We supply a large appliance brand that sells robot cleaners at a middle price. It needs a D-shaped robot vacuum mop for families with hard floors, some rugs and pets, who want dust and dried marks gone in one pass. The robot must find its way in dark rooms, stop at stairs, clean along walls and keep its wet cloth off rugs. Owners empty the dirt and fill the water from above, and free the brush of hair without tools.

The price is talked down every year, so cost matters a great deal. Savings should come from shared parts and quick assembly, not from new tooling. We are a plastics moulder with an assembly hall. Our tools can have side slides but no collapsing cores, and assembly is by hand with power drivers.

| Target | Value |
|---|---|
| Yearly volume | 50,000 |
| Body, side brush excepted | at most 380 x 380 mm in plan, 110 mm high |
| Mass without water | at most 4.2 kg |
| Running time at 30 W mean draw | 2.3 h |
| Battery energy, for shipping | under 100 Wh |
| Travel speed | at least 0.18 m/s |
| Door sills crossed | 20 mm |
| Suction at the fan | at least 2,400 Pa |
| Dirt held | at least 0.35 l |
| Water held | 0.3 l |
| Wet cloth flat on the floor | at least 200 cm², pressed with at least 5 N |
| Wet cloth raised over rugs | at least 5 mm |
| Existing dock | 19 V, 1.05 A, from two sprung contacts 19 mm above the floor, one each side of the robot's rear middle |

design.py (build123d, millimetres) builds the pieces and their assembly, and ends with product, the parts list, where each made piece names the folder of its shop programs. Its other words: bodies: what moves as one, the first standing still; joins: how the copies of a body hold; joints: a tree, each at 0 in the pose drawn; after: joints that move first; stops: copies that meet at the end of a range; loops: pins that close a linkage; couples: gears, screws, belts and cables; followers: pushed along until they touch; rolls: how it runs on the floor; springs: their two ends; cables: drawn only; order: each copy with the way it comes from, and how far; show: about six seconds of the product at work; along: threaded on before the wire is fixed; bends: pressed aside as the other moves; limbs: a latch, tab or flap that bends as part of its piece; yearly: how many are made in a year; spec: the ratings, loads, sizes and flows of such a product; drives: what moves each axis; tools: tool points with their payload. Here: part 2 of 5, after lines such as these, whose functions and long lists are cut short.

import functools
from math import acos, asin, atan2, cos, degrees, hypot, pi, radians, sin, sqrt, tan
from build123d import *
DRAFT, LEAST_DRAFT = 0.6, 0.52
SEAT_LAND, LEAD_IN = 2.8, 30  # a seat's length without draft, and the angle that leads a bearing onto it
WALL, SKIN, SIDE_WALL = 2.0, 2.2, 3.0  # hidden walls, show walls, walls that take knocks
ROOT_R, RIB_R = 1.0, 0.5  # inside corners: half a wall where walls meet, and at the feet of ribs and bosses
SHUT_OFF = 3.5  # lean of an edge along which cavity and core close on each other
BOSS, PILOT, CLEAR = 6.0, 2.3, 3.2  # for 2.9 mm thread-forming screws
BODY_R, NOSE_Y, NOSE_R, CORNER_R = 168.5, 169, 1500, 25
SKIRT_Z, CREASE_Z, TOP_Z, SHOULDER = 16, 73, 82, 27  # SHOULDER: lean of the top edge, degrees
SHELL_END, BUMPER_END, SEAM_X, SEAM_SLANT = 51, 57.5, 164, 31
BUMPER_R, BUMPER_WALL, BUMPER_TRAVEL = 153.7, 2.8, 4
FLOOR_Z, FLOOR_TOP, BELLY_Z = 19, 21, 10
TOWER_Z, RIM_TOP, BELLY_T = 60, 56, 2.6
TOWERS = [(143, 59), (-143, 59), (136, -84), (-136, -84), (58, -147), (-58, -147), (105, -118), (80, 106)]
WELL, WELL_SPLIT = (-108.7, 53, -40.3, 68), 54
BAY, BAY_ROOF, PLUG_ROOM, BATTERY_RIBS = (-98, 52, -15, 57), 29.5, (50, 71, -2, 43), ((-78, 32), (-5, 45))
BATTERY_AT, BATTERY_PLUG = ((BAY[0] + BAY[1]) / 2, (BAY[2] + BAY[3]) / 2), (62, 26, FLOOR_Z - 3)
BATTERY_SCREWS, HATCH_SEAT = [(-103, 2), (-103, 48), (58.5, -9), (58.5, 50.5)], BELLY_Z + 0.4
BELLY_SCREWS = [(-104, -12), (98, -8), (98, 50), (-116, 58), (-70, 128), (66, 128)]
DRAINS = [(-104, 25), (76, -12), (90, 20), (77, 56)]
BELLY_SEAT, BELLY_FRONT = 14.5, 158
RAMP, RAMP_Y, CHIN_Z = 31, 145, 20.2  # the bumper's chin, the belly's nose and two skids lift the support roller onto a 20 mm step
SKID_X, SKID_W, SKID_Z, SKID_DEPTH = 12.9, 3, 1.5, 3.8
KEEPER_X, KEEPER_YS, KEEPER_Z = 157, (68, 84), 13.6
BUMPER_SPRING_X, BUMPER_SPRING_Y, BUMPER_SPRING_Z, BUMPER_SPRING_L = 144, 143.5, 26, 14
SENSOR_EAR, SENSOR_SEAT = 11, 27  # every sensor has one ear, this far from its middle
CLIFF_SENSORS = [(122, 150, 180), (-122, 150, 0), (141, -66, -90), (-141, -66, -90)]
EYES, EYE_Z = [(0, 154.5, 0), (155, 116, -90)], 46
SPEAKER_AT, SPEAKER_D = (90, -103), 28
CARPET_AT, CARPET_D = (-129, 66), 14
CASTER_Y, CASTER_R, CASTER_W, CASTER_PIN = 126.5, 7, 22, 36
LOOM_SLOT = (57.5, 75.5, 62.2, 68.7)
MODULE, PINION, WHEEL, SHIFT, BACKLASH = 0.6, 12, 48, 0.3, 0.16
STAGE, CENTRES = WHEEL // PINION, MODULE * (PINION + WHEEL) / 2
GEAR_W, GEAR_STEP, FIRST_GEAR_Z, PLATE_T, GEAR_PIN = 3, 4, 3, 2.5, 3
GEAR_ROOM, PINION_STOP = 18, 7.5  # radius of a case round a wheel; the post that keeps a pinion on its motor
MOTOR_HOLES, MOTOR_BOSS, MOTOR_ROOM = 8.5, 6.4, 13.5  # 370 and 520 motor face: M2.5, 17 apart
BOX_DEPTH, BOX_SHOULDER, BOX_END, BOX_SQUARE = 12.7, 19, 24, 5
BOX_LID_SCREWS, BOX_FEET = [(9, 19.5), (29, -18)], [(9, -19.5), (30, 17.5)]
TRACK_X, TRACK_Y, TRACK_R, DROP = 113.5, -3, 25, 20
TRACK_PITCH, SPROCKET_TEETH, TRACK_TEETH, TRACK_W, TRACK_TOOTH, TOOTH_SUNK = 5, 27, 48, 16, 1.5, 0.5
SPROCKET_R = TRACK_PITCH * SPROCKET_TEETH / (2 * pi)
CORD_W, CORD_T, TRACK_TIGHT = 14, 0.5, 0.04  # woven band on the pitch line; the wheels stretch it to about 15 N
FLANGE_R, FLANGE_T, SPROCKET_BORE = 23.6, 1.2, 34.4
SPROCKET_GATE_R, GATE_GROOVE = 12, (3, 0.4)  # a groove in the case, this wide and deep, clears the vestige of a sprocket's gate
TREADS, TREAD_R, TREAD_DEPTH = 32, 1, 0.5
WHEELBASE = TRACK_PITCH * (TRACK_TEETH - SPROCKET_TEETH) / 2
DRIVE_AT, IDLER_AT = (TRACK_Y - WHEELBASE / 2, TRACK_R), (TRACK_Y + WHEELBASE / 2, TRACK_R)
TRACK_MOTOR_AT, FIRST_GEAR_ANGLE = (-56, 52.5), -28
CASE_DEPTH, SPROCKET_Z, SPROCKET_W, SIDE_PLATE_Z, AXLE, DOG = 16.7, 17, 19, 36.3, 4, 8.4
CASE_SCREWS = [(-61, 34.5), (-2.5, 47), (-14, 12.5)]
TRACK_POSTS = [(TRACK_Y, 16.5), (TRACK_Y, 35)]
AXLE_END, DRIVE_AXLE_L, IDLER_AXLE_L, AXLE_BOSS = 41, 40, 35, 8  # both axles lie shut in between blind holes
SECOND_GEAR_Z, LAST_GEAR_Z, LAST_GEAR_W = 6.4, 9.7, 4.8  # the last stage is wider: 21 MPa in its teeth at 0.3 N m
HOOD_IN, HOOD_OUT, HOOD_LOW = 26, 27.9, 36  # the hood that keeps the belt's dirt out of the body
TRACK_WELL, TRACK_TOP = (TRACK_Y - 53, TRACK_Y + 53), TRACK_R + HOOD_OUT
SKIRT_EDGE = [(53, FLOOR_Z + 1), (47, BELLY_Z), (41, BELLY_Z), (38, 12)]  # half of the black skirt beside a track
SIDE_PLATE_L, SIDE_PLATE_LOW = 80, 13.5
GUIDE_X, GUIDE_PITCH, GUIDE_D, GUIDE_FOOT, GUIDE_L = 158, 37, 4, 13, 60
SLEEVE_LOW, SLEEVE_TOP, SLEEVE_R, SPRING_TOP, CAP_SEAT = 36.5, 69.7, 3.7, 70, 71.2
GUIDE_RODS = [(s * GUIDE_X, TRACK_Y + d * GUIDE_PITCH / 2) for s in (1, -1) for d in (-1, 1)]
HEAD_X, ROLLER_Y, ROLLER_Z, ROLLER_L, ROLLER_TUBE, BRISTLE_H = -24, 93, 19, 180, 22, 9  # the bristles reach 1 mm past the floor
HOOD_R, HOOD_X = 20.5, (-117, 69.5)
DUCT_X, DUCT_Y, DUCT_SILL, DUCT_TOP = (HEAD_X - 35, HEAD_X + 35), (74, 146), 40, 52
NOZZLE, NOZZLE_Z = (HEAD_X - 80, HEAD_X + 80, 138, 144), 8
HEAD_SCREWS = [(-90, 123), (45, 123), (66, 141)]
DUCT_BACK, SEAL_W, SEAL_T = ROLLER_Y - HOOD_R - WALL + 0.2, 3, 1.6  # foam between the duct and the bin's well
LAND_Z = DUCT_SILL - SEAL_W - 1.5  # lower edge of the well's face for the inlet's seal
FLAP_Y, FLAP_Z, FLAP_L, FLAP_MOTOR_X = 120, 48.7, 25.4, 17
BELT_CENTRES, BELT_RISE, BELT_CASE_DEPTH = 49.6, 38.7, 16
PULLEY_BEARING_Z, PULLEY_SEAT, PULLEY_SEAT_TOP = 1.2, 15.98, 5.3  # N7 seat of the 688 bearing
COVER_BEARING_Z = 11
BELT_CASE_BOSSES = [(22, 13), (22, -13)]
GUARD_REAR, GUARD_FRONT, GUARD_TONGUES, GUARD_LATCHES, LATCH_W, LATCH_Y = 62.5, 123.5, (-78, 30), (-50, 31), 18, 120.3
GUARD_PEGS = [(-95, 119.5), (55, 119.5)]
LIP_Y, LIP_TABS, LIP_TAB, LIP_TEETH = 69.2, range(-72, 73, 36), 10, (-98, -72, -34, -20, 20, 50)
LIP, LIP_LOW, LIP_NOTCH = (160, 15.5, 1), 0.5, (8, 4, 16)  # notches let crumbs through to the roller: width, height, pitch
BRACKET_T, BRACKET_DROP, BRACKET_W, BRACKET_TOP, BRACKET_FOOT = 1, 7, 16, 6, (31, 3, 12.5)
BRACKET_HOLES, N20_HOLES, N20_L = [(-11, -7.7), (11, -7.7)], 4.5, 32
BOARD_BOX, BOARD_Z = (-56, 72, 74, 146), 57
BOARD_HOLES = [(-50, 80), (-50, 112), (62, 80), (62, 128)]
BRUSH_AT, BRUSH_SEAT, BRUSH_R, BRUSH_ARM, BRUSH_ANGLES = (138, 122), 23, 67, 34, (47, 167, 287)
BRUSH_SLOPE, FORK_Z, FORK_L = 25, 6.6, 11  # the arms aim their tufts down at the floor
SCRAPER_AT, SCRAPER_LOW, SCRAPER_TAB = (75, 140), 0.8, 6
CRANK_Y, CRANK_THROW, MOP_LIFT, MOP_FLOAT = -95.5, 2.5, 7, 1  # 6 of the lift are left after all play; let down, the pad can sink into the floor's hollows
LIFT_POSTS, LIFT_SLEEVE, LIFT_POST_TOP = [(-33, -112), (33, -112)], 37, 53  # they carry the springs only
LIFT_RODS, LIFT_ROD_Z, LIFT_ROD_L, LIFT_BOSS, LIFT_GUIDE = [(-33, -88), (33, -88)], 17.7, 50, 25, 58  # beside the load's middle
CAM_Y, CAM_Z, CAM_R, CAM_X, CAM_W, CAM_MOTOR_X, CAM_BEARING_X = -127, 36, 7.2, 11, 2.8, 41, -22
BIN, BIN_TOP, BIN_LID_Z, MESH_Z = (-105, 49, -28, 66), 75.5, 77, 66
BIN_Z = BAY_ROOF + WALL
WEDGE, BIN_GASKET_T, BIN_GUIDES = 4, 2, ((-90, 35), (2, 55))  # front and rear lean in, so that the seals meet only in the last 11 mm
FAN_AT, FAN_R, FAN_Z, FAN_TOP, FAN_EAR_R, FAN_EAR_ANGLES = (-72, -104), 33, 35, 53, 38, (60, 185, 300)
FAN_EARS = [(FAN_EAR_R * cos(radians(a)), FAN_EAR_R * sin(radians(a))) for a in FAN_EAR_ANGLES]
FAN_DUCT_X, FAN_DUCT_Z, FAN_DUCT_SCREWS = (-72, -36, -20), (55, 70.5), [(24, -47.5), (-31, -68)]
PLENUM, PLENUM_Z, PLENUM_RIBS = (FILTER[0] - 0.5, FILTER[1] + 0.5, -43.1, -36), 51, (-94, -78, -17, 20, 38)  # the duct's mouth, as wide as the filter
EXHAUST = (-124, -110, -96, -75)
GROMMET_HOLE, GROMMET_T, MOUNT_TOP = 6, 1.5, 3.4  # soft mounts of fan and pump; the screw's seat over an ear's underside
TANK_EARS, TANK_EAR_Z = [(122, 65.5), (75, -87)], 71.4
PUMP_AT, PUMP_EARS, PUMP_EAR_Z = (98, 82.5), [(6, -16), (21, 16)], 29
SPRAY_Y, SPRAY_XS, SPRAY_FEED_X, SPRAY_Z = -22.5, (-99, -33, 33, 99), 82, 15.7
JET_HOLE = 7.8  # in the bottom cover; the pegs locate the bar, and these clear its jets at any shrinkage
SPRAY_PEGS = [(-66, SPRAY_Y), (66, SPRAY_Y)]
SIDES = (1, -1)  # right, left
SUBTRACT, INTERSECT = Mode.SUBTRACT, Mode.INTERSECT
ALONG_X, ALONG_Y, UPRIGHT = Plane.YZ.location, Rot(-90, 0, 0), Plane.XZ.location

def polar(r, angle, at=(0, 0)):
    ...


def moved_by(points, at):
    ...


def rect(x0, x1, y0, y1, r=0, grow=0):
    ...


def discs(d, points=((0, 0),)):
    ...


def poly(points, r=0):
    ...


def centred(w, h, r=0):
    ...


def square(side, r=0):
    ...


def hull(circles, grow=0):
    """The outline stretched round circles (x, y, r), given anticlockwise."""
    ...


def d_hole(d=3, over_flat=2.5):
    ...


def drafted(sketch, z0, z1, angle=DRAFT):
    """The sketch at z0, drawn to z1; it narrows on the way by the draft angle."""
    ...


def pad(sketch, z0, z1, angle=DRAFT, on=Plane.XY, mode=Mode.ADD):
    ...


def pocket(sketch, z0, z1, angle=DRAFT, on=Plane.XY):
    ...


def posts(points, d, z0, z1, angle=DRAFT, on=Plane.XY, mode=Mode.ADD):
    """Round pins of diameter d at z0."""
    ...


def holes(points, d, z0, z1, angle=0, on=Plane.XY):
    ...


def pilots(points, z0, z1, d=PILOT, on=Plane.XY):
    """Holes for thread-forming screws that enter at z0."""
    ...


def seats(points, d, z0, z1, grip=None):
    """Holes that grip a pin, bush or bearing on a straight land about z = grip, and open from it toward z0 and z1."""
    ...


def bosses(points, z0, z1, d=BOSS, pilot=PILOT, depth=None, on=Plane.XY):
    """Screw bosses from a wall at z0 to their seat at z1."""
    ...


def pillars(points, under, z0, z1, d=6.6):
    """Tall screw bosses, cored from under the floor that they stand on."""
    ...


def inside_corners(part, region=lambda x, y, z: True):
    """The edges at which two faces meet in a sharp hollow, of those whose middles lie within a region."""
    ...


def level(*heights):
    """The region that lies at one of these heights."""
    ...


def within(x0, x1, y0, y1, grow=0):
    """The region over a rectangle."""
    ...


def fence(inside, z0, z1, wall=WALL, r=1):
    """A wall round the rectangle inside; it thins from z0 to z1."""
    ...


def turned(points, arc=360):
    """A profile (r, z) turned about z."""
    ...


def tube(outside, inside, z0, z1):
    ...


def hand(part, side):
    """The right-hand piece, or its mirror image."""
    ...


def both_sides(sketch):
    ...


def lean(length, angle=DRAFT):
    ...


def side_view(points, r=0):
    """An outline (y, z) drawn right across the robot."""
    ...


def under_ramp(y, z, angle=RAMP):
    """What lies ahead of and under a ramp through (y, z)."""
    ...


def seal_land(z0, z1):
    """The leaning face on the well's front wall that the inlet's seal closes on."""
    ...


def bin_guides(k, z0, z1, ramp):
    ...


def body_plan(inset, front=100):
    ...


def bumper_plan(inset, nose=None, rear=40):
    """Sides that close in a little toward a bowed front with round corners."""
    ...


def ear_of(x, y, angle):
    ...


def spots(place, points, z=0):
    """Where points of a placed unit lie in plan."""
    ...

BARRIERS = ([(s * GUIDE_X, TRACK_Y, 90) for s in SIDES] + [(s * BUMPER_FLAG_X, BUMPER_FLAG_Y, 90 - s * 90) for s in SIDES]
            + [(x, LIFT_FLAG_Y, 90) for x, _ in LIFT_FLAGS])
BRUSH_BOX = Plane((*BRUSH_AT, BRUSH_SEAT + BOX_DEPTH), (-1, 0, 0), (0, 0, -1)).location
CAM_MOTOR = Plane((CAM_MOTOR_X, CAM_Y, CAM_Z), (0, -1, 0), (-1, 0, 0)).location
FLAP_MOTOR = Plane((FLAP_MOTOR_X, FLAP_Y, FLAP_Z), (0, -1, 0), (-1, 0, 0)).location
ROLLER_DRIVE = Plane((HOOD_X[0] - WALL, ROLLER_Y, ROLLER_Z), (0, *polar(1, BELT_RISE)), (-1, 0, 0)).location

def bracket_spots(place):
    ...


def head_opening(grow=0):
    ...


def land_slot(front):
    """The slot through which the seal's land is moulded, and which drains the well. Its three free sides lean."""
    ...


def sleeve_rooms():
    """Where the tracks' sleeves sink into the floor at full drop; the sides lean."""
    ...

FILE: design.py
def make_chassis():
    front, feet = bumper_plan(BUMPER_WALL + 1.4, BUMPER_WALL + BUMPER_TRAVEL + 0.6), FLOOR_TOP + ROOT_R
    brush_feet, keepers = spots(BRUSH_BOX, BOX_FEET, BOX_DEPTH), [(s * KEEPER_X, y) for s in SIDES for y in KEEPER_YS]
    with BuildPart() as chassis:
        pad(square(2 * NOSE_Y), FLOOR_Z, FLOOR_TOP, 0)
        # the dark walls that close the bumper's gap, bin well and battery bay
        pad(both_sides(rect(161.4, 164, 34, 64)), FLOOR_TOP, CREASE_Z - 2, LEAST_DRAFT)
        add(fence(WELL, FLOOR_TOP, WELL_SPLIT))
        pad(rect(*BAY, 2.5, 1.8), FLOOR_TOP, BIN_Z)
        fillet(inside_corners(chassis.part), ROOT_R)
        # guides of the bin, ramped at their tops; ribs that locate the battery
        add([bin_guides(2, FLOOR_TOP, BIN_Z + 6, 8), bin_guides(3, FLOOR_TOP, WELL_SPLIT - 8, 8)])
        for k, s in ((0, -1), (1, 1)):
            wall, face = WELL[k] + s, BIN[k] - s * 0.2
            rib = poly([(wall, FLOOR_TOP), (face, FLOOR_TOP), (face + s * 0.25, WELL_SPLIT - 9), (wall, WELL_SPLIT)])
            add(UPRIGHT * drafted(rib, -100, 100, 0) & drafted(Sketch() + [rect(-200, 200, y - 1, y + 1) for y in BIN_GUIDES[1]], FLOOR_TOP, WELL_SPLIT))
        fillet(inside_corners(chassis.part), RIB_R)
        locators = ([rect(x - 1, x + 1, BAY[k] - 0.9, BAY[k] + 0.9) for x in BATTERY_RIBS[0] for k in (2, 3)]
                    + [rect(BAY[k] - 1.05, BAY[k] + 1.05, y - 1, y + 1) for y in BATTERY_RIBS[1] for k in (0, 1)])
        pocket(rect(*BAY, 0.7) - locators, FLOOR_Z, BAY_ROOF)
        # stiffening rim behind, end walls of the tracks' wells, exhaust box, seats of the bumper's springs, and towers of the shell's screws, driven from below
        add(turned([(162.2, FLOOR_TOP), (164.8, FLOOR_TOP), (164.4, RIM_TOP), (162.6, RIM_TOP)]) & drafted(both_sides(rect(8, 200, -200, -94)), FLOOR_TOP, RIM_TOP))
        pad(both_sides(Sketch() + [rect(TRACK_X + CASE_DEPTH + 0.8, TRACK_X + SIDE_PLATE_Z + 3.2, y, y + s * WALL) for y, s in zip(TRACK_WELL[::-1], SIDES)]), FLOOR_TOP, HOOD_LOW + 4)
        add(fence(EXHAUST, FLOOR_TOP, FAN_TOP + 3))
        pad(both_sides(rect(BUMPER_SPRING_X - 5, BUMPER_SPRING_X + 5, BUMPER_SPRING_Y - WALL, BUMPER_SPRING_Y + 6)), FLOOR_TOP, BUMPER_SPRING_Z + 4)
        posts(TOWERS, 10, FLOOR_TOP, TOWER_Z + 2)
        # bosses of the units that stand on the floor, and of what hangs under it
        bosses([ear_of(*s) for s in BARRIERS], FLOOR_TOP, SENSOR_SEAT, depth=7.1)
        bosses(bracket_spots(CAM_MOTOR), FLOOR_TOP, CAM_Z - BRACKET_DROP)
        bosses(moved_by(PUMP_EARS, PUMP_AT), FLOOR_TOP, PUMP_EAR_Z - GROMMET_T, depth=PUMP_EAR_Z - FLOOR_Z)
        bosses(moved_by(FAN_EARS, FAN_AT), FLOOR_TOP, FAN_Z - GROMMET_T)
        pillars([ear_of(*s) for s in EYES], FLOOR_Z, FLOOR_TOP, EYE_Z)
        pillars(FAN_DUCT_SCREWS, FLOOR_Z, FLOOR_TOP, FAN_DUCT_Z[0])
        pillars(TANK_EARS, FLOOR_Z, FLOOR_TOP, TANK_EAR_Z, 8.6)
        pillars(LIFT_POSTS, FLOOR_Z, FLOOR_TOP, LIFT_POST_TOP)
        posts(keepers, BOSS, FLOOR_TOP, FLOOR_TOP + 7)
        posts(BELLY_SCREWS, BOSS, FLOOR_Z, BELLY_SEAT)
        posts([(s * (CASTER_PIN / 2 - 2.5), CASTER_Y) for s in SIDES], 3, FLOOR_Z, CASTER_R + 1.6)  # pegs that keep the support roller's pin down
        fillet(inside_corners(chassis.part, level(FLOOR_Z, FLOOR_TOP, BAY_ROOF)), RIB_R)
        # outline; ribs of the dark walls; the skirt beside each track, with the cups of its guide rods
        pad(body_plan(SIDE_WALL + 0.4, SHELL_END) + front, 0, TOP_Z, 0, mode=INTERSECT)
        add(under_ramp(NOSE_Y - 9, FLOOR_Z), mode=SUBTRACT)
        pad(both_sides(Sketch() + [rect(163, 164.7, y - 0.7, y + 0.7) for y in (52, 54.5, 57)]), FLOOR_TOP, 55, LEAST_DRAFT)
        cups = both_sides(Sketch() + [rect(GUIDE_X - 1.8, BODY_R, y - 5.8, y + 5.8) + discs(7.8, [(GUIDE_X, y)]) for _, y in GUIDE_RODS[:2]])
        edge = [(TRACK_Y + y, z) for y, z in SKIRT_EDGE] + [(TRACK_Y - y, z) for y, z in SKIRT_EDGE[::-1]]
        add(drafted(body_plan(SIDE_WALL + 0.4) - body_plan(SIDE_WALL + 2.2, 110), FLOOR_Z, BELLY_Z - 1) & side_view(edge))
        pad(cups & body_plan(SIDE_WALL + 0.6), FLOOR_Z, SKIRT_EDGE[-1][1])
        add(sleeve_rooms(), mode=SUBTRACT)
        # the well's face for the inlet's seal, and its windows
        add(seal_land(LAND_Z, WELL_SPLIT))
        add(land_slot(WELL[3] + 0.35), mode=SUBTRACT)
        pocket(rect(*DUCT_X, WELL[3] - 4, WELL[3] + 4), WELL_SPLIT, DUCT_SILL)
        pocket(rect(PLENUM[0] - 0.7, PLENUM[1] + 0.7, WELL[2] - 4, WELL[2] + 2), WELL_SPLIT, PLENUM_Z)
        # the exhaust box lies over slots in the floor; what spills over its rim cools motors and board on its way out at the tracks
        pocket(rect(EXHAUST[1] - 2, EXHAUST[1] + 5, EXHAUST[2] + 0.5, EXHAUST[3] - 0.5), FAN_TOP + 3, FAN_Z - 0.5)
        pocket(Sketch() + [rect(EXHAUST[0] + 4.2, EXHAUST[1] - 0.7, y, y + 3.4, 1) for y in range(EXHAUST[2] + 1, EXHAUST[3] - 3, 5)], FLOOR_Z, FLOOR_TOP, 0)
        # openings: tracks and their motors, suction head, nozzle, mop, side brush, sensors, leads
        track = (rect(TRACK_X - 2.8, TRACK_X + SIDE_PLATE_Z + 3.6, *TRACK_WELL) + rect(TRACK_X - 2.8, TRACK_X + CASE_DEPTH + 0.8, -72, -50)
                 + [rect(TRACK_X, TRACK_X + AXLE_END + 1.6, y - AXLE_BOSS / 2 - 0.3, y + AXLE_BOSS / 2 + 0.3) for y, _ in (DRIVE_AT, IDLER_AT)]
                 + rect(74, TRACK_X, TRACK_MOTOR_AT[0] - 6, TRACK_MOTOR_AT[0] + 6) + rect(TRACK_X, TRACK_X + SIDE_PLATE_Z + 4.2, TRACK_Y - 3.5, TRACK_Y + 3.5))
        pocket(both_sides(track) + (head_opening(0.1) - discs(12, TOWERS)) + rect(HOOD_X[0] - 23.5, HOOD_X[0] + 1, 110, 131, grow=0.1) + rect(*NOZZLE, 1, WALL + RIB_R)
               + rect(-26.5, 26.5, CRANK_Y - 26.5, CRANK_Y + 34.5, 1) + rect(-5, 5, -170, -158) + discs(19, [BRUSH_AT])
               + discs(8, [(SPRAY_FEED_X, PUMP_AT[1] + 5)]) + discs(CARPET_D + 0.1, [CARPET_AT])
               + [Pos(x, y) * Rot(0, 0, a) * rect(-7.2, 7.2, -4.2, 4.2) for x, y, a in CLIFF_SENSORS], FLOOR_Z, feet, 0)
        pad(rect(*LOOM_SLOT, 2.2, 1.2), FLOOR_TOP, FLOOR_TOP + 4)  # a collar keeps spilt water from the battery's lead
        pocket(rect(*LOOM_SLOT, 1), FLOOR_Z, FLOOR_TOP + 4)
        holes(SPRAY_PEGS, 2.92, FLOOR_Z, FLOOR_TOP)
        # holes of the screws
        holes(TOWERS, 7.3, TOWER_Z + 2, TOWER_Z, 16)  # leads the shell's boss in
        holes(TOWERS, 7, FLOOR_Z, TOWER_Z - WALL, DRAFT)
        holes(TOWERS, CLEAR, TOWER_Z, TOWER_Z - 3)
        pilots(keepers, FLOOR_Z, FLOOR_TOP + 7)
        holes(HEAD_SCREWS, CLEAR, FLOOR_Z, FLOOR_TOP)
        pilots(BELLY_SCREWS, BELLY_SEAT, FLOOR_TOP)
        # sockets of the lift rods and guide rods; bearing of the cam shaft
        posts(LIFT_RODS, 8.4, FLOOR_TOP, LIFT_BOSS)
        pad(Sketch() + [rect(x - 0.8, x + 0.8, y - 20, y + 24) for x, y in LIFT_RODS], FLOOR_Z, LIFT_ROD_Z - 0.7)
        posts(LIFT_RODS, 8.4, FLOOR_Z, LIFT_ROD_Z - 1.2)
        holes(LIFT_RODS, GUIDE_D - 0.02, LIFT_BOSS, LIFT_ROD_Z)
        holes(LIFT_RODS, GUIDE_D + 0.5, LIFT_BOSS, LIFT_BOSS - 0.7, LEAD_IN)
        seats(GUIDE_RODS, GUIDE_D - 0.06, SLEEVE_LOW - DROP, GUIDE_FOOT)
        pad(Pos(CAM_BEARING_X, CAM_Y) * centred(2.8, 9), FLOOR_TOP, CAM_Z + 3)
        pocket(hull([(CAM_Y, CAM_Z, 2), (CAM_Y, CAM_Z + 8, 2.1)]), CAM_BEARING_X - 3, CAM_BEARING_X + 3, 0, Plane.YZ)
        # seats of the cliff sensors and the side brush's gearbox
        bosses([ear_of(*s) for s in CLIFF_SENSORS], FLOOR_TOP, SENSOR_SEAT, depth=7.1)
        posts(brush_feet, 9, FLOOR_TOP, BRUSH_SEAT)
        holes(brush_feet, 6.2, FLOOR_Z, BRUSH_SEAT - 3, 2)
        holes(brush_feet, CLEAR + 0.2, FLOOR_Z, BRUSH_SEAT)
        # beds of the bumper's springs, the speaker and the carpet sensor
        pocket(both_sides(rect(BUMPER_SPRING_X - 3.3, BUMPER_SPRING_X + 3.3, BUMPER_SPRING_Y - 0.05, BUMPER_SPRING_Y + 9)), BUMPER_SPRING_Z + 4, BUMPER_SPRING_Z - 3.2)
        add([Pos(*SPEAKER_AT) * tube(SPEAKER_D + 3, SPEAKER_D + 0.2, FLOOR_TOP, FLOOR_TOP + 2.5), Pos(*CARPET_AT) * tube(CARPET_D + 3.4, CARPET_D + 0.1, FLOOR_TOP, FLOOR_TOP + 1)])
        holes([SPEAKER_AT] + [polar(r, a, SPEAKER_AT) for r, step in ((5, 60), (9.6, 30)) for a in range(0, 360, step)], 3, FLOOR_Z, FLOOR_TOP)
    return chassis.part


def belly_plan(inset):
    """Between the tracks, and in front of them; the right corner is cut away for the side brush."""
    half = [(110 - inset, -29 + inset), (110 - inset, 52 + inset), (147 - inset, 52 + inset)]
    front = [(147 - inset, BELLY_FRONT - inset), (-112 + inset, BELLY_FRONT - inset), (-112 + inset, 135 - inset), (-147 + inset, 135 - inset)]
    with BuildSketch() as s:
        add(poly(half + front + [(-x, y) for x, y in half[::-1]]) - discs(2 * (BRUSH_R - 8 + inset), [BRUSH_AT]))
        fillet(s.vertices(), 3)
    return s.sketch

def under_belly(inset):
    """What lies under the belly's ramp, or under a face this far inside it."""
    return under_ramp(RAMP_Y - inset / sin(radians(RAMP)), BELLY_Z)


def ramp_z(y):
    return BELLY_Z + lean(y - RAMP_Y, RAMP)


def skids_plan(grow=0):
    return both_sides(rect(SKID_X - SKID_W / 2, SKID_X + SKID_W / 2, 100, BELLY_FRONT, grow=grow))


def skid_back():
    """A skid's upper edge (y, z): down a leaning step behind the nozzle's lip, then up along the ramp."""
    front, lip, inner = NOZZLE[3] + 7, NOZZLE[2] - WALL - LIP[2], BELLY_Z + BELLY_T
    foot = lip + lean(BELLY_Z - ramp_z(lip) - SKID_DEPTH, SHUT_OFF)
    return [(lip - lean(BELLY_T, SHUT_OFF), inner), (foot, ramp_z(foot) + SKID_DEPTH), (front, ramp_z(front) + SKID_DEPTH)]


def skids():
    """The belly's ramp, carried on across the nozzle and down beside the support roller."""
    front, rear = skid_back()[-1][0], CASTER_Y - CASTER_R - 0.7
    toe = RAMP_Y - (BELLY_Z - SKID_Z) / tan(radians(RAMP))
    side = side_view([(front, ramp_z(front)), (toe, SKID_Z), (CASTER_Y - 2, SKID_Z), (rear, BELLY_Z - WALL), (rear, BELLY_Z + BELLY_T), *skid_back()])
    return side & drafted(skids_plan(0.1), FLOOR_Z, SKID_Z)


def caster_slot():
    """The bed of the support roller's pin, flared upward."""
    r, rise = 1.55, FLOOR_Z - CASTER_R
    return ALONG_X * drafted(hull([(CASTER_Y, CASTER_R, r), (CASTER_Y, FLOOR_Z, r + lean(rise, SHUT_OFF))]), -CASTER_PIN / 2 - 0.2, CASTER_PIN / 2 + 0.2, 0)


def hatch_plan(grow):
    return rect(*BAY, 0.7 + grow, grow) + rect(*PLUG_ROOM, 0.7 + grow, grow)


def make_bottom_cover():
    inner, cradle, lip = BELLY_Z + BELLY_T, CASTER_PIN / 2 + 0.2, NOZZLE[2] - WALL - LIP[2]
    with BuildPart() as cover:
        pad(belly_plan(0), FLOOR_Z, BELLY_Z, 2)
        pocket(belly_plan(WALL), FLOOR_Z, inner, 2)
        # a rim shuts the battery off from the water's side, which drains to the floor; the hatch's screws lie sunk
        pad(hatch_plan(1.8), inner, FLOOR_Z)
        fillet(inside_corners(cover.part), RIB_R)
        posts(BATTERY_SCREWS, 11.4, inner, HATCH_SEAT + 3.2)
        pad(discs(BOSS, BATTERY_SCREWS[2:]) + [hull([(x, y, BOSS / 2), (BAY[0], y, BOSS / 2)]) for x, y in BATTERY_SCREWS[:2]], inner, FLOOR_Z - 0.3)
        posts(BELLY_SCREWS, 9, inner, BELLY_SEAT)
        pocket(hatch_plan(0.1), FLOOR_Z, BELLY_Z)
        pocket(rect(BATTERY_PLUG[0] + 0.7, PLUG_ROOM[1] - 2, PLUG_ROOM[3] - 1, PLUG_ROOM[3] + 3), FLOOR_Z, inner + 1.2)
        holes(BATTERY_SCREWS, 8.6, BELLY_Z, HATCH_SEAT + 1.6, 2)
        pilots(BATTERY_SCREWS, HATCH_SEAT + 1.6, FLOOR_Z)
        holes(BELLY_SCREWS, 6.2, BELLY_Z, BELLY_SEAT - WALL, 2)
        holes(BELLY_SCREWS, CLEAR, BELLY_Z, BELLY_SEAT)
        # the nose rises in a ramp
        add(drafted(belly_plan(WALL / 2), FLOOR_Z, BELLY_Z, 2) & under_belly(WALL))
        add(under_belly(0), mode=SUBTRACT)
        # openings; the nozzle's has teeth on its rear edge, which its lip hangs on
        pocket(rect(NOZZLE[0] - WALL - 0.5, NOZZLE[1] + WALL + 0.5, lip, NOZZLE[3] + WALL + 0.4) - [rect(x - 2, x + 2, lip - 1, lip + 0.9) for x in LIP_TEETH], BELLY_Z, inner + 1.5, 0)
        pocket(head_opening() + discs(CARPET_D + 1, [CARPET_AT]) + discs(JET_HOLE, [(x, SPRAY_Y) for x in SPRAY_XS]) + discs(3, DRAINS) + discs(3.4, GUARD_PEGS)
               + [rect(x - 6.3, x + 6.3, GUARD_REAR - 0.2, GUARD_REAR + 4.8) for x in GUARD_TONGUES]
               + [rect(x - LATCH_W / 2 - 0.4, x + LATCH_W / 2 + 0.4, ROLLER_Y, GUARD_FRONT + 0.2) + rect(x - 5.5, x + 5.5, ROLLER_Y, lip - 2.5, 2) for x in GUARD_LATCHES]
               + [rect(HEAD_X + x - LIP_TAB / 2 - 1.2, HEAD_X + x + LIP_TAB / 2 + 1.2, LIP_Y - 0.5, ROLLER_Y) for x in LIP_TABS]
               + Pos(*SCRAPER_AT) * centred(SCRAPER_TAB + 0.2, LIP[2] + 0.2), BELLY_Z, inner + 0.1, 0)
        # skids, and the fork of the support roller
        add(skids())
        pad(rect(-cradle - 1.6, cradle + 1.6, CASTER_Y - 3.6, CASTER_Y + 3.6), BELLY_Z, CASTER_R - 3.3)
        add(caster_slot(), mode=SUBTRACT)
        pocket(rect(-CASTER_W / 2 - 0.5, CASTER_W / 2 + 0.5, CASTER_Y - CASTER_R - 0.7, lip + 0.5, grow=lean(inner)), 0, inner)
    return cover.part


def make_battery_cover():
    """It also gives access to the pack's plug. Its front edge is bevelled and its screws are sunk, so that it slides over a sill."""
    low, front = BELLY_Z - WALL, BAY[3] + 3
    with BuildPart() as cover:
        pad(rect(BAY[0] - 10.5, PLUG_ROOM[1] + 2, BAY[2] - 1.5, front, 4), BELLY_Z, low, 2)
        add(under_ramp(front, BELLY_Z - 0.6), mode=SUBTRACT)
        posts(BATTERY_SCREWS, 8.3, BELLY_Z, HATCH_SEAT + 1.6, 2)
        holes(BATTERY_SCREWS, 6, low, HATCH_SEAT, 2)
        holes(BATTERY_SCREWS, CLEAR, low, FLOOR_Z)
    return cover.part


def make_support_roller():
    half = CASTER_W / 2
    with BuildPart() as roller:
        for s in SIDES:
            add(turned([(1.6, 0), (CASTER_R, 0), (CASTER_R - 0.15, s * (half - 2)), (CASTER_R - 0.7, s * (half - 0.5)), (5.2, s * (half - 0.5)), (5, s * 1),
                        (3.3, s * 1), (3.1, s * half), (1.73, s * half)]))
    return roller.part


def sheet(sketch, thickness):
    """A flat piece, cut from sheet."""
    with BuildPart() as piece:
        extrude(sketch, amount=thickness, dir=(0, 0, 1))
    return piece.part


def barbed_tab(x, foot, width, neck):
    """The tab of a rubber blade, which is pulled through a slot until its barbs spring out."""
    half = [(width / 2, foot - 1), (width / 2, foot + neck), (width / 2 + 0.8, foot + neck), (width / 2 - 0.4, foot + neck + 2)]
    return poly([(x + u, v) for u, v in half] + [(x - u, v) for u, v in half[::-1]])


def make_scraper():
    return sheet(rect(-5, 5, SCRAPER_LOW, BELLY_Z, 0.5) + barbed_tab(0, BELLY_Z, SCRAPER_TAB, BELLY_T), LIP[2])


def make_battery_foam():
    return sheet(rect(-60, 60, -20, 20, 3), 1.5)


def make_muffler():
    return sheet(rect(-9.5, 9.5, 0, 32, 1), 4)


# ======== Gears and small gearbox

@functools.cache
def gear(teeth, shift):
    """Involute teeth of 20 degrees with round roots, one centred on +x."""
    pitch = MODULE * teeth / 2
    base, root, tip = pitch * cos(radians(20)), pitch + MODULE * (shift - 1.05), pitch + MODULE * (shift + 0.95)
    involute = lambda r: sqrt(max((r / base) ** 2 - 1, 0)) - acos(min(base / r, 1))
    thick = MODULE * (pi / 2 + 2 * shift * tan(radians(20))) - BACKLASH / 2
    half = lambda r: degrees(thick / (2 * pitch) + involute(pitch) - involute(r))
    radii = (root, pitch + MODULE * shift * 0.5, tip)
    edges = []
    for k in range(teeth):
        at = k * 360 / teeth
        up, down = [polar(r, at - half(r)) for r in radii], [polar(r, at + half(r)) for r in radii[::-1]]
        edges += [Edge.make_three_point_arc(*up), Edge.make_line(up[-1], down[0]), Edge.make_three_point_arc(*down),
                  Edge.make_three_point_arc(down[-1], polar(root - 0.3 * MODULE, at + 180 / teeth), polar(root, at + 360 / teeth - half(root)))]
    with BuildSketch() as s:
        make_face(edges)
    return s.sketch


def train_angles(centres):
    """How each gear of a train stands so that its teeth mesh; centres run from the output wheel, which stands at 0, to the motor."""
    angles = [0]
    for wheel, pinion in zip(centres, centres[1:]):
        line = degrees(atan2(pinion[1] - wheel[1], pinion[0] - wheel[0]))
        angles.append(line + 180 + 180 / PINION - (angles[-1] - line) * STAGE)
    return angles


def make_motor_pinion():
    with BuildPart() as pinion:
        pad(gear(PINION, SHIFT), 0, GEAR_W + 0.8, 0)
        pocket(d_hole(1.96, 1.47), 0, 5, 0)  # for a 2 mm D shaft
    return pinion.part


def cluster_gear(length):
    with BuildPart() as cluster:
        pad(gear(WHEEL, -SHIFT), 0, GEAR_W, 0)
        pad(gear(PINION, SHIFT), GEAR_W, length, 0)
        add(tube(23, 11, GEAR_W - 1, GEAR_W), mode=SUBTRACT)
        holes([(0, 0)], GEAR_PIN + 0.15, 0, 10)
    return cluster.part


def make_cluster_gear():
    return cluster_gear(GEAR_STEP + GEAR_W + 0.5)


def make_second_gear():
    """Its long pinion drives the track's last wheel."""
    return cluster_gear(LAST_GEAR_Z + LAST_GEAR_W - SECOND_GEAR_Z)


def make_output_gear():
    """Wheel, journal and square drive of the small gearbox."""
    wheel = FIRST_GEAR_Z + GEAR_STEP
    with BuildPart() as output:
        pad(gear(WHEEL, -SHIFT), wheel, wheel + GEAR_W, 0)
        add(tube(23, 13, wheel + GEAR_W - 1, wheel + GEAR_W), mode=SUBTRACT)
        posts([(0, 0)], 11, wheel + GEAR_W, BOX_DEPTH - WALL - 0.2, 0)
        posts([(0, 0)], 7.88, BOX_DEPTH - WALL - 0.2, BOX_SHOULDER)
        pad(square(BOX_SQUARE, 0.5), BOX_SHOULDER, BOX_END)
        posts([(0, 0)], 5.4, wheel, PLATE_T + 0.2)
        posts([(0, 0)], 3.9, PLATE_T + 0.2, 0.2, 0)
        pilots([(0, 0)], BOX_END, wheel + 3)
        holes([(0, 0)], 1.9, 0, wheel + 1, DRAFT)
    return output.part


BOX_GEARS = [(0, 0), (CENTRES, 0), (2 * CENTRES, 0)]
BOX_CIRCLES = [(*BOX_GEARS[0], GEAR_ROOM), (CENTRES, 0, GEAR_ROOM + 0.2), (*BOX_GEARS[2], MOTOR_ROOM)]


def box_plan(grow=0):
    return hull(BOX_CIRCLES + [BOX_CIRCLES[1]], grow)


def motor_screws(motor, gear_at):
    line = degrees(atan2(gear_at[1] - motor[1], gear_at[0] - motor[0]))
    return [polar(MOTOR_HOLES, line + s * 90, motor) for s in SIDES]


def make_gearbox():
    inner = BOX_DEPTH - WALL
    with BuildPart() as box:
        pad(box_plan() + discs(BOSS + 0.3, BOX_LID_SCREWS + BOX_FEET), PLATE_T, BOX_DEPTH)
        pocket(box_plan(-WALL), PLATE_T, inner)
        posts([(0, 0)], 16, BOX_DEPTH, inner + 5)
        posts([BOX_GEARS[2]], 3, inner, PINION_STOP)
        fillet(inside_corners(box.part, level(inner)), ROOT_R)
        fillet(inside_corners(box.part, level(BOX_DEPTH)), RIB_R)
        seats([(0, 0)], 11.94, inner, inner + 5)  # seat of the sintered bush
        posts([BOX_GEARS[1]], 6, BOX_DEPTH, BOX_DEPTH + 1)
        holes([BOX_GEARS[1]], GEAR_PIN - 0.03, inner, BOX_DEPTH + 1)
        pilots(BOX_LID_SCREWS, PLATE_T, BOX_DEPTH)
        pilots(BOX_FEET, BOX_DEPTH, PLATE_T)
    return box.part


def make_gearbox_plate():
    with BuildPart() as plate:
        pad(box_plan() + discs(BOSS + 0.3, BOX_LID_SCREWS), PLATE_T, 0)
        posts([BOX_GEARS[1]], 6, PLATE_T, FIRST_GEAR_Z - 0.2, 0)
        holes([BOX_GEARS[0]], 4.1, 0, 4)
        holes([BOX_GEARS[1]], GEAR_PIN + 0.05, 0, 4)
        holes([BOX_GEARS[2]], MOTOR_BOSS + 0.1, 0, 4)
        holes(motor_screws(BOX_GEARS[2], BOX_GEARS[1]), 2.7, 0, 4)
        holes(BOX_LID_SCREWS, CLEAR, 0, 4)
    return plate.part


def fork_z(r):
    """In the gearbox's frame, z down: the middle of a brush arm."""
    return BRUSH_SEAT + BOX_DEPTH - FORK_Z - lean(BRUSH_ARM - r, BRUSH_SLOPE)


def make_brush_hub():
    """In the gearbox's frame, z down: a cup with three sloping arms, each forked for a tuft."""
    top, tip = BOX_SHOULDER - 1, fork_z(BRUSH_ARM)
    with BuildPart() as hub:
        add(turned([(6, BOX_SHOULDER), (6.1, top + 6), (9.2, top + 6), (11.3, top), (13, top), (10, top + 8.6), (3.4, top + 8.6), (3.2, BOX_END + 1.5), (0, BOX_END + 1.5), (0, BOX_SHOULDER)]))
        arm = turned([(11.8, top), (13.6, top), (BRUSH_ARM, tip - 1.5), (BRUSH_ARM, tip + 1.5), (17, fork_z(17) + 1.7), (10.6, top + 4.5)])
        add(arm & drafted(Sketch() + [Rot(0, 0, 180 - a) * rect(5, BRUSH_ARM + 1, -3, 3) for a in BRUSH_ANGLES], top, tip + 4, LEAST_DRAFT))
        pocket(Sketch() + [Rot(0, 0, 180 - a) * rect(BRUSH_ARM - FORK_L, BRUSH_ARM + 1, -1.5, 1.5) for a in BRUSH_ANGLES], top, tip + 4, 0)
        pocket(square(BOX_SQUARE + 0.1), BOX_SHOULDER, BOX_END + 0.1)
        holes([(0, 0)], CLEAR, BOX_END, tip)
    return hub.part


# ======== Track module

FIRST_GEAR_AT = polar(CENTRES, FIRST_GEAR_ANGLE, TRACK_MOTOR_AT)
GEAR_SPAN = hypot(DRIVE_AT[0] - FIRST_GEAR_AT[0], DRIVE_AT[1] - FIRST_GEAR_AT[1])
SECOND_GEAR_AT = polar(CENTRES, degrees(atan2(DRIVE_AT[1] - FIRST_GEAR_AT[1], DRIVE_AT[0] - FIRST_GEAR_AT[0]) + acos(GEAR_SPAN / 2 / CENTRES)), FIRST_GEAR_AT)
TRACK_GEARS = [DRIVE_AT, SECOND_GEAR_AT, FIRST_GEAR_AT, TRACK_MOTOR_AT]


def case_plan(grow=0):
    return hull([(*DRIVE_AT, GEAR_ROOM), (*SECOND_GEAR_AT, GEAR_ROOM), (*TRACK_MOTOR_AT, MOTOR_ROOM)], grow)


def track_plan(r, low=0):
    """What lies within r of the line between a track's axles, from the height low up."""
    return hull([(*DRIVE_AT, r), (*IDLER_AT, r)]) & rect(-100, 100, low, 100)


def make_track_case(side):
    """Gear case, with the wall that carries the idler's axle and the hood over the belt."""
    inner, top = CASE_DEPTH - WALL, SIDE_PLATE_Z - 0.1
    half, deep = GATE_GROOVE[0] / 2, GATE_GROOVE[1]
    groove = turned(moved_by([(-half - deep, 0), (-half, -deep), (half, -deep), (half + deep, 0)], (SPROCKET_GATE_R, 0)))
    with BuildPart() as hood:
        pad(track_plan(HOOD_OUT, -HOOD_OUT), inner, CASE_DEPTH, 0)
        pad(track_plan(HOOD_OUT, -HOOD_OUT), CASE_DEPTH, top, LEAST_DRAFT)
        pocket(track_plan(HOOD_IN + lean(top - CASE_DEPTH, LEAST_DRAFT), -HOOD_OUT), top, CASE_DEPTH, LEAST_DRAFT)
        fillet(inside_corners(hood.part), ROOT_R)
        pad(rect(-100, 100, HOOD_LOW, 100), CASE_DEPTH, top, LEAST_DRAFT, mode=INTERSECT)
    with BuildPart() as case:
        pad(case_plan() + discs(BOSS + 0.3, CASE_SCREWS), inner, PLATE_T)
        pad(case_plan() + discs(BOSS + 0.3, CASE_SCREWS) + track_plan(HOOD_IN, FLOOR_Z) + track_plan(HOOD_OUT, HOOD_LOW) + hull([(*DRIVE_AT, 13), (*IDLER_AT, 9)]), inner, CASE_DEPTH, 0)
        pocket(case_plan(-1.8), PLATE_T, inner)
        fillet(case.edges(Select.LAST).group_by(Axis.Z)[-1], ROOT_R)
        pad(rect(DRIVE_AT[0] + 18, IDLER_AT[0], TRACK_R - 0.9, TRACK_R + 0.9), inner, inner - 5)
        posts([IDLER_AT], AXLE_BOSS, inner, AXLE_END - IDLER_AXLE_L - 1.6)
        posts([TRACK_MOTOR_AT], 3, inner, PINION_STOP)
        posts([FIRST_GEAR_AT], 5.6, inner, FIRST_GEAR_Z + GEAR_STEP + GEAR_W + 0.7)
        fillet(inside_corners(case.part, lambda x, y, z: level(inner)(x, y, z) and (x > DRIVE_AT[0] or y > HOOD_LOW)), RIB_R)
        add(hood.part)
        seats([FIRST_GEAR_AT, SECOND_GEAR_AT], GEAR_PIN - 0.03, FIRST_GEAR_Z + GEAR_STEP + GEAR_W, CASE_DEPTH)
        seats([IDLER_AT], AXLE + 0.05, CASE_DEPTH, AXLE_END - IDLER_AXLE_L)
        holes([DRIVE_AT], 12.1, inner, CASE_DEPTH)
        add([Pos(*at, CASE_DEPTH) * groove for at in (DRIVE_AT, IDLER_AT)], mode=SUBTRACT)
        pilots(CASE_SCREWS, PLATE_T, inner)
        bosses(TRACK_POSTS, CASE_DEPTH, SIDE_PLATE_Z, 6.6)
    return hand(case.part, side)


def make_track_plate(side):
    """Carries the motor and closes the gear case."""
    with BuildPart() as plate:
        pad(case_plan() + discs(BOSS + 0.3, CASE_SCREWS), PLATE_T, 0)
        posts([FIRST_GEAR_AT], 6, PLATE_T, FIRST_GEAR_Z - 0.2, 0)
        posts([SECOND_GEAR_AT], 5.6, PLATE_T, SECOND_GEAR_Z - 0.2)
        posts([DRIVE_AT], AXLE_BOSS, PLATE_T, SECOND_GEAR_Z - 0.4)
        holes([FIRST_GEAR_AT, SECOND_GEAR_AT], GEAR_PIN + 0.05, 0, 10)
        seats([DRIVE_AT], AXLE + 0.05, SECOND_GEAR_Z - 0.4, AXLE_END - DRIVE_AXLE_L)
        holes([TRACK_MOTOR_AT], MOTOR_BOSS + 0.1, 0, 4)
        holes(motor_screws(TRACK_MOTOR_AT, FIRST_GEAR_AT), 2.7, 0, 4)
        holes(CASE_SCREWS, CLEAR, 0, 4)
    return hand(plate.part, side)


def make_side_plate():
    """Outer bearer of both axles and side of the hood; its long sleeves ride on the guide rods, inside the springs."""
    half, rod = SIDE_PLATE_L / 2, GUIDE_X - TRACK_X - SIDE_PLATE_Z
    rods, axles = [(s * GUIDE_PITCH / 2, rod) for s in SIDES], [(s * WHEELBASE / 2, TRACK_R) for s in SIDES]
    with BuildSketch() as outline:
        add(rect(-half, half, SIDE_PLATE_LOW, TRACK_TOP - 4))
        fillet(outline.vertices().group_by(Axis.Y)[0], 13)
        add([Pos(-TRACK_Y) * track_plan(HOOD_OUT, HOOD_LOW), discs(10, [(0, TRACK_POSTS[0][1])])])
    lug = lambda r, z0, z1: Plane.XZ.location * drafted(both_sides(hull([(GUIDE_PITCH / 2, rod, r), (GUIDE_PITCH / 2, -5, r + 0.14)])), 0, -80, 0) \
        & drafted(rect(-half, half, z0, z1), PLATE_T, 2 * rod)
    with BuildPart() as plate:
        pad(outline.sketch, 0, PLATE_T, 0)
        pad((rect(-half, half, SIDE_PLATE_LOW, 60, 13) - rect(-half, half, SIDE_PLATE_LOW, 60, 11.6, -1.4)) & rect(-half, half, 0, HOOD_LOW) - centred(9, 60), PLATE_T, PLATE_T + 0.6, 0)
        posts(axles, AXLE_BOSS, PLATE_T, AXLE_END + 1.2 - SIDE_PLATE_Z)
        # lugs, spring seats and sleeves, and the flag of the drop sensor
        add([lug(SLEEVE_R, SLEEVE_LOW, TRACK_TOP - 1), lug(SLEEVE_R + 0.7, TRACK_TOP - 1.6, TRACK_TOP + 0.04)])
        posts(rods, 7, -TRACK_TOP + 1, -SLEEVE_TOP, on=Plane.XZ)
        holes(rods, GUIDE_D + 0.2, 0, -SLEEVE_TOP - 1, on=Plane.XZ)
        pocket(both_sides(rect(GUIDE_PITCH / 2 - 2, GUIDE_PITCH / 2 + 2, SLEEVE_LOW + 2, TRACK_TOP - 2, 1)), 0, rod - 3.6)
        pad(rect(-0.9, 0.9, FLOOR_TOP + DROP + 4, TRACK_TOP - 0.5), PLATE_T, rod + 3)
        seats(axles, AXLE + 0.05, 0, AXLE_END + 0.2 - SIDE_PLATE_Z)
        screws = [(0, z) for _, z in TRACK_POSTS]
        holes(screws, CLEAR, 0, PLATE_T)
        holes(screws, 6, PLATE_T, 1.3)
    return plate.part


def make_spring_cap():
    """Pressed on a guide rod, it holds the spring down until the shell is on, and leads the rod into its socket."""
    seat, rod_end = CAP_SEAT - SPRING_TOP, GUIDE_FOOT + GUIDE_L - SPRING_TOP
    with BuildPart() as cap:
        add(turned([(0, 0), (4.4, 0), (4.4, seat), (3.22, seat), (3.2, rod_end + 0.2), (2.6, rod_end + 1), (0, rod_end + 1)]))
        holes([(0, 0)], GUIDE_D - 0.09, 0, rod_end)
        holes([(0, 0)], GUIDE_D + 0.4, 0, 0.6, LEAD_IN)
    return cap.part


def make_track_gear():
    """Last wheel of the train; its square dog is pressed into the sprocket."""
    top = LAST_GEAR_Z + LAST_GEAR_W
    with BuildPart() as track_gear:
        pad(gear(WHEEL, -SHIFT), LAST_GEAR_Z, top, 0)
        holes([(0, 0)], 23, top, LAST_GEAR_Z + 2.4, DRAFT)
        posts([(0, 0)], 14, LAST_GEAR_Z + 2.4, top)
        posts([(0, 0)], 11.7, top, SPROCKET_Z, 1)
        pad(square(DOG, 1), SPROCKET_Z, SPROCKET_Z + SEAT_LAND, 0)
        holes([(0, 0)], AXLE + 0.3, LAST_GEAR_Z, SPROCKET_Z + 3, DRAFT)
    return track_gear.part


def pulley_plan(r, teeth, groove, first=180):
    return discs(2 * r) - discs(2 * groove, [polar(r, first + k * 360 / teeth) for k in range(teeth)])


def belt_points(r1, r2, centres, count, inward):
    """Even steps round a belt's line (radius r1 at the origin, r2 on +x, a step at each far end), moved inward."""
    normal = acos((r1 - r2) / centres)
    arc, run = r1 * (pi - normal), centres * sin(normal)
    pitch = 2 * (arc + run + r2 * normal) / count
    points = []
    for s in (k * pitch for k in range(count // 2 + 1)):
        if s <= arc:
            points.append(polar(r1 - inward, degrees(pi - s / r1)))
        elif s <= arc + run:
            points.append(polar(s - arc, degrees(normal) - 90, polar(r1 - inward, degrees(normal))))
        else:
            points.append(polar(r2 - inward, degrees(normal - (s - arc - run) / r2), (centres, 0)))
    return points + [(x, -y) for x, y in points[1:-1]]


def belt_plan(r1, r2, centres, land, back, teeth, tooth, sunk=0):
    """A belt with round teeth, whose middles lie sunk under its land."""
    ends = [(0, 0, r1), (centres, 0, r2)]
    return hull(ends, back) - (hull(ends, -land) - discs(2 * tooth, belt_points(r1, r2, centres, teeth, land + sunk)))


def make_sprocket():
    """Drive wheel and idler. Its rim lies half the cord's thickness under the pitch line."""
    rim, top = SPROCKET_R - CORD_T / 2 + TRACK_TIGHT, SPROCKET_W - FLANGE_T
    groove = hull([(rim - TOOTH_SUNK - 0.05, 0, TRACK_TOOTH + 0.1), (rim + 2, 0, TRACK_TOOTH + 0.55)])
    hub, ribs = 14.2, SPROCKET_W - 5
    with BuildSketch() as between_ribs:
        add(discs(SPROCKET_BORE - 2 * lean(top - SEAT_LAND - ribs, 2)) - discs(hub) - [Rot(0, 0, angle) * centred(2 * FLANGE_R, 1.4) for angle in range(0, 180, 60)])
        fillet(between_ribs.vertices(), 1.5 * ROOT_R)
    with BuildPart() as sprocket:
        posts([(0, 0)], 2 * FLANGE_R, 0, FLANGE_T, 0)
        pad(discs(2 * rim + lean(TRACK_W, LEAST_DRAFT)) - [Rot(0, 0, 180 + k * 360 / SPROCKET_TEETH) * groove for k in range(SPROCKET_TEETH)], FLANGE_T, top, LEAST_DRAFT)
        holes([(0, 0)], SPROCKET_BORE, top, top - SEAT_LAND)
        holes([(0, 0)], SPROCKET_BORE, top - SEAT_LAND, ribs, 2)
        holes([(0, 0)], SPROCKET_BORE + 2 * RIB_R, top, top - RIB_R, 45)  # clears the root of the cap's rim
        posts([(0, 0)], hub, ribs, SPROCKET_W)
        pocket(between_ribs.sketch, ribs, WALL, 1)
        fillet(inside_corners(sprocket.part, level(WALL)), ROOT_R)
        seats([(0, 0)], 7.94, 3, SPROCKET_W, 10)  # seat of the sintered bush
        pocket(square(DOG - 0.04, 0.9), 0, 3, 0)
    return sprocket.part


def make_sprocket_cap():
    """Pressed in after the belt is on: it closes the wheel and is its second flange. The side plate stands before it, so it can't work out."""
    r, t = SPROCKET_BORE / 2 + 0.045, FLANGE_T - 0.1
    with BuildPart() as cap:
        add(turned([(7.3, 0), (r - 1.4, 0), (r - 1.3, -SEAT_LAND), (r - 0.4, -SEAT_LAND), (r, 0.6 - SEAT_LAND), (r, 0), (FLANGE_R, 0), (FLANGE_R, t), (7.3, t)]))
        fillet(inside_corners(cap.part), RIB_R)
    return cap.part


def make_track_cord():
    ends = [(0, 0, SPROCKET_R), (WHEELBASE, 0, SPROCKET_R)]
    with BuildPart() as cord:
        pad(hull(ends, CORD_T / 2) - hull(ends, -CORD_T / 2), (TRACK_W - CORD_W) / 2, (TRACK_W + CORD_W) / 2, 0)
    return cord.part


def track_with_cord():
    treads = discs(2 * TREAD_R, belt_points(TRACK_R, TRACK_R, WHEELBASE, TREADS, TREAD_DEPTH - TREAD_R))
    return sheet(belt_plan(SPROCKET_R, SPROCKET_R, WHEELBASE, CORD_T / 2, TRACK_R - SPROCKET_R, TRACK_TEETH, TRACK_TOOTH, TOOTH_SUNK) - treads, TRACK_W)


def make_track_belt():
    """Cured round its cord; the teeth are pressed through the open weave."""
    with BuildPart() as belt:
        add(track_with_cord())
        add(make_track_cord(), mode=SUBTRACT)
    return belt.part


# ======== Suction head

def hood_section(r, flare, knee=ROLLER_Z):
    """Round over the roller, with skirts that spread by flare from the knee down."""
    half = sqrt(r ** 2 - (knee - ROLLER_Z) ** 2)
    return (discs(2 * r, [(ROLLER_Y, ROLLER_Z)]) & rect(0, 200, knee, 100)) + poly(
        [(ROLLER_Y - half, knee), (ROLLER_Y - half - flare, BELLY_Z), (ROLLER_Y + half + flare, BELLY_Z), (ROLLER_Y + half, knee)])


def end_notch():
    """Side view of the notch in which the roller's end cap lies."""
    return hull([(ROLLER_Y, ROLLER_Z, 7.1), (ROLLER_Y, 0, 7.3)])


def seal_flange(xs, face, way):
    """Plan of the wall that backs a duct's seal."""
    return rect(xs[0] - SEAL_W - 1, xs[1] + SEAL_W + 1, face, face + way * WALL)

def make_suction_head():
    flange, left, right, margin = FLOOR_TOP + WALL, HOOD_X[0] - WALL, HOOD_X[1] + WALL, WALL + RIB_R + 0.2
    right_posts = [p for p in BOARD_HOLES if p[0] > 0]
    in_duct, in_nozzle = within(*DUCT_X, *DUCT_Y, 0.5), within(*NOZZLE, 0.5)
    with BuildPart() as head:
        pad(hood_section(HOOD_R + WALL, -0.11, FLOOR_TOP), left, right, 0, Plane.YZ)
        pad(poly([(left, 113), (right, 113), (right, NOZZLE[3] + margin), (NOZZLE[0] - margin, NOZZLE[3] + margin), (NOZZLE[0] - margin, 128), (left, 128)]), FLOOR_TOP, flange, 0)
        pad(rect(left - 5, right, 0, 200, grow=lean(FLOOR_TOP - BELLY_Z)), BELLY_Z, 60, mode=INTERSECT)
        pad(rect(*NOZZLE, 1, WALL), FLOOR_TOP, NOZZLE_Z)
        fillet(inside_corners(head.part, level(FLOOR_TOP)), RIB_R)
        # duct from the nozzle over the hood to the bin
        pad(rect(DUCT_X[0] - WALL, DUCT_X[1] + WALL, DUCT_BACK, DUCT_Y[1] + WALL) + seal_flange(DUCT_X, DUCT_BACK, 1), FLOOR_TOP, DUCT_TOP, LEAST_DRAFT)
        fillet(inside_corners(head.part, lambda x, y, z: y > DUCT_Y[0] and z > flange - 0.1), ROOT_R)
        add(drafted(rect(*DUCT_X, *DUCT_Y, grow=0.25), DUCT_TOP, flange, LEAST_DRAFT) - Plane.YZ.location * drafted(hood_section(HOOD_R + WALL, 0), -100, 50, 0), mode=SUBTRACT)
        pocket(rect(*NOZZLE), NOZZLE_Z, FLOOR_TOP)
        fillet(inside_corners(head.part, lambda x, y, z: in_duct(x, y) and z > flange - 0.1 or in_nozzle(x, y) and z < FLOOR_TOP + 0.1), RIB_R)
        pocket(rect(*DUCT_X, 60, DUCT_Y[0] + 2), DUCT_TOP, DUCT_SILL)
        pocket(hull([(FLAP_Y, FLAP_Z, 3.12), (FLAP_Y, FLAP_Z + 8, 3.25)]), DUCT_X[0] - 5, DUCT_X[1] + 5, 0, Plane.YZ)
        add(under_ramp(RAMP_Y - 0.5, BELLY_Z), mode=SUBTRACT)
        add(under_ramp(RAMP_Y, BELLY_Z + SKID_DEPTH + 0.2) & drafted(skids_plan(0.4), NOZZLE_Z - 1, FLOOR_Z), mode=SUBTRACT)  # notches for the skids
        pocket(rect(*DUCT_X, *NOZZLE[2:], grow=-RIB_R - 0.2), FLOOR_TOP, flange, 0)
        # end plate, with the two bosses that carry the belt case
        end_plate = poly([(84, 30), (112, FLOOR_TOP), (124, FLOOR_TOP), (124, 27), (106, 48), (97, 48)])
        add((Plane.YZ.location * drafted(end_plate, left, left + 3, 0)) & drafted(rect(left - 5, HOOD_X[0] + 0.1, 0, 200), FLOOR_TOP, 60))
        posts(BELT_CASE_BOSSES, BOSS, -1, BELT_CASE_DEPTH, on=Plane(ROLLER_DRIVE))
        pilots(BELT_CASE_BOSSES, BELT_CASE_DEPTH, 6, on=Plane(ROLLER_DRIVE))
        # bosses of the head itself, the flap's motor and the main board
        posts(HEAD_SCREWS, BOSS, flange, flange + 7)
        pilots(HEAD_SCREWS, FLOOR_TOP, flange + 7)
        bosses(bracket_spots(FLAP_MOTOR)[:1], flange, FLAP_Z - BRACKET_DROP)
        bosses(bracket_spots(FLAP_MOTOR)[1:], flange, FLAP_Z - BRACKET_DROP, depth=7.5)
        bosses(right_posts[:1], flange + 3, BOARD_Z, depth=18)
        pillars(right_posts[1:], FLOOR_TOP, flange, BOARD_Z)
        fillet(inside_corners(head.part, lambda x, y, z: level(flange)(x, y, z) and x > HOOD_X[0] + 1), RIB_R)
        # roller chamber, its throat, and the openings at its ends
        add((Plane.YZ.location * drafted(hood_section(HOOD_R, 0.1), -200, 200, 0)) & drafted(rect(*HOOD_X, 0, 200, grow=0.1), BELLY_Z, 60, LEAST_DRAFT), mode=SUBTRACT)
        fillet(inside_corners(head.part, lambda x, y, z: hypot(y - ROLLER_Y, max(z - ROLLER_Z, 0)) < HOOD_R + 0.2), ROOT_R)
        pocket(rect(DUCT_X[0] + 0.3, DUCT_X[1] - 0.3, DUCT_Y[0] + 0.2, ROLLER_Y - 1), DUCT_TOP, 25)
        holes([(ROLLER_Y, ROLLER_Z)], 9, left, left + 4, on=Plane.YZ)
        pocket(end_notch(), HOOD_X[1] - 1, HOOD_X[1] + 4, 0, Plane.YZ)
    return head.part


def make_duct_cover():
    left_posts = [p for p in BOARD_HOLES if p[0] < 0]
    with BuildPart() as cover:
        pad(rect(DUCT_X[0] - WALL, DUCT_X[1] + WALL, DUCT_BACK + 1, DUCT_Y[1] + WALL, 1), DUCT_TOP, DUCT_TOP + WALL, 0)
        pad(seal_flange(DUCT_X, DUCT_BACK + 0.2, 1), DUCT_TOP, WELL_SPLIT + SEAL_W)
        for x in (DUCT_X[0] - 0.1, DUCT_X[1] - 1.1):  # tongues that locate it for welding
            pad(rect(x, x + 1.2, DUCT_Y[0] + 4, FLAP_Y - 6), DUCT_TOP, DUCT_TOP - 1.5, 0)
        pad(rect(DUCT_X[0] + 6.4, DUCT_X[1] - 6.4, FLAP_Y - 0.7, FLAP_Y + 0.7), DUCT_TOP, FLAP_Z + 2.1, 0)  # closes the gap over the flap
        posts(left_posts, BOSS, DUCT_TOP, DUCT_TOP - 3.2)
        bosses(left_posts, DUCT_TOP + WALL, BOARD_Z, depth=7)
    return cover.part


def make_head_seal():
    """Foam round the well's window, squeezed by a third."""
    window = (*DUCT_X, DUCT_SILL, WELL_SPLIT)
    return sheet(rect(*window, 1, SEAL_W) - rect(*window, 1), SEAL_T)


def make_flap():
    """In its motor's frame: shuts the front nozzle on carpet."""
    near, far = FLAP_MOTOR_X - DUCT_X[1], FLAP_MOTOR_X - DUCT_X[0]
    with BuildPart() as flap:
        pad(rect(-FLAP_L, 0, -0.9, 0.9), near + 0.5, far - 0.5, 0)
        posts([(0, 0)], 3.6, near, far, 0)
        for z0, z1 in ((near - 3.2, near + 6), (far - 6, far + 2.2)):
            posts([(0, 0)], 6, z0, z1, 0)
        pocket(d_hole(2.98, 2.48), 0, near + 4.5, 0)
        holes([(0, 0)], 3, far + 3, far - 4.5)
    return flap.part


def make_motor_bracket():
    """For a micro gear motor, whose face lies on z = 0 with its shaft along +z."""
    t, low = BRACKET_T, -BRACKET_DROP
    width, start, end = BRACKET_FOOT
    bend = (-t, low + 2 * t)
    corner = (discs(4 * t, [bend]) - discs(2 * t, [bend])) & rect(-t, t, low, bend[1])
    with BuildPart() as bracket:
        pad(corner + rect(0, t, bend[1], BRACKET_TOP) + rect(-start, -t, low, low + t), -BRACKET_W / 2, BRACKET_W / 2, 0, Plane(origin=(0, 0, 0), x_dir=(0, 0, 1), z_dir=(-1, 0, 0)))
        pad(rect(-width / 2, width / 2, -end, -start, 1), -low - t, -low, 0, Plane.XZ)
        holes(BRACKET_HOLES, CLEAR, 0, -low, on=Plane.XZ)
        holes([(0, 0)], 4.2, 0, t)
        holes([(s * N20_HOLES, 0) for s in SIDES], 1.8, 0, t)
    return bracket.part


def belt_case_plan(grow=0):
    middle = (BELT_CASE_BOSSES[0][0], 0, 18.6)
    return hull([(0, 0, 13.6), middle, (BELT_CENTRES, 0, 18.4), middle], grow)


def make_belt_case():
    with BuildPart() as case:
        pad(belt_case_plan(), 0, BELT_CASE_DEPTH)
        pocket(belt_case_plan(-1.7), BELT_CASE_DEPTH, PLATE_T, 1)
        posts([(0, 0)], 20.5, PLATE_T, PULLEY_BEARING_Z + 4.9)
        holes([(0, 0)], PULLEY_SEAT, PULLEY_BEARING_Z, PULLEY_SEAT_TOP)
        holes([(0, 0)], PULLEY_SEAT + 2 * lean(PULLEY_BEARING_Z + 4.9 - PULLEY_SEAT_TOP, LEAD_IN), PULLEY_BEARING_Z + 4.9, PULLEY_SEAT_TOP, LEAD_IN)
        holes([(0, 0)], 13, 0, PULLEY_BEARING_Z, 3)
        holes(BELT_CASE_BOSSES, BOSS + 0.1, 0, PLATE_T)
        holes([(BELT_CENTRES, 0)], 13.1, 0, PLATE_T)  # 545 motor face: M3, 25 apart
        holes([(BELT_CENTRES, s * 12.5) for s in SIDES], 3.2, 0, PLATE_T)
    return case.part


def make_belt_cover():
    """Its spigot centres the 623 bearing that carries the pulley's outer end, under the belt."""
    mouth = COVER_BEARING_Z - BELT_CASE_DEPTH
    with BuildPart() as cover:
        pad(belt_case_plan(-0.2), 0, WALL)
        pad(belt_case_plan(-1.75) - belt_case_plan(-3.05) - discs(BOSS + 2, BELT_CASE_BOSSES), 0, -1.2, 0)
        posts([(0, 0)], 13.4, 0, mouth)
        seats([(0, 0)], 9.94, mouth, mouth + 4)
        holes([(0, 0)], 7.5, mouth, 0.4, DRAFT)
        holes(BELT_CASE_BOSSES, CLEAR, 0, WALL)
    return cover.part
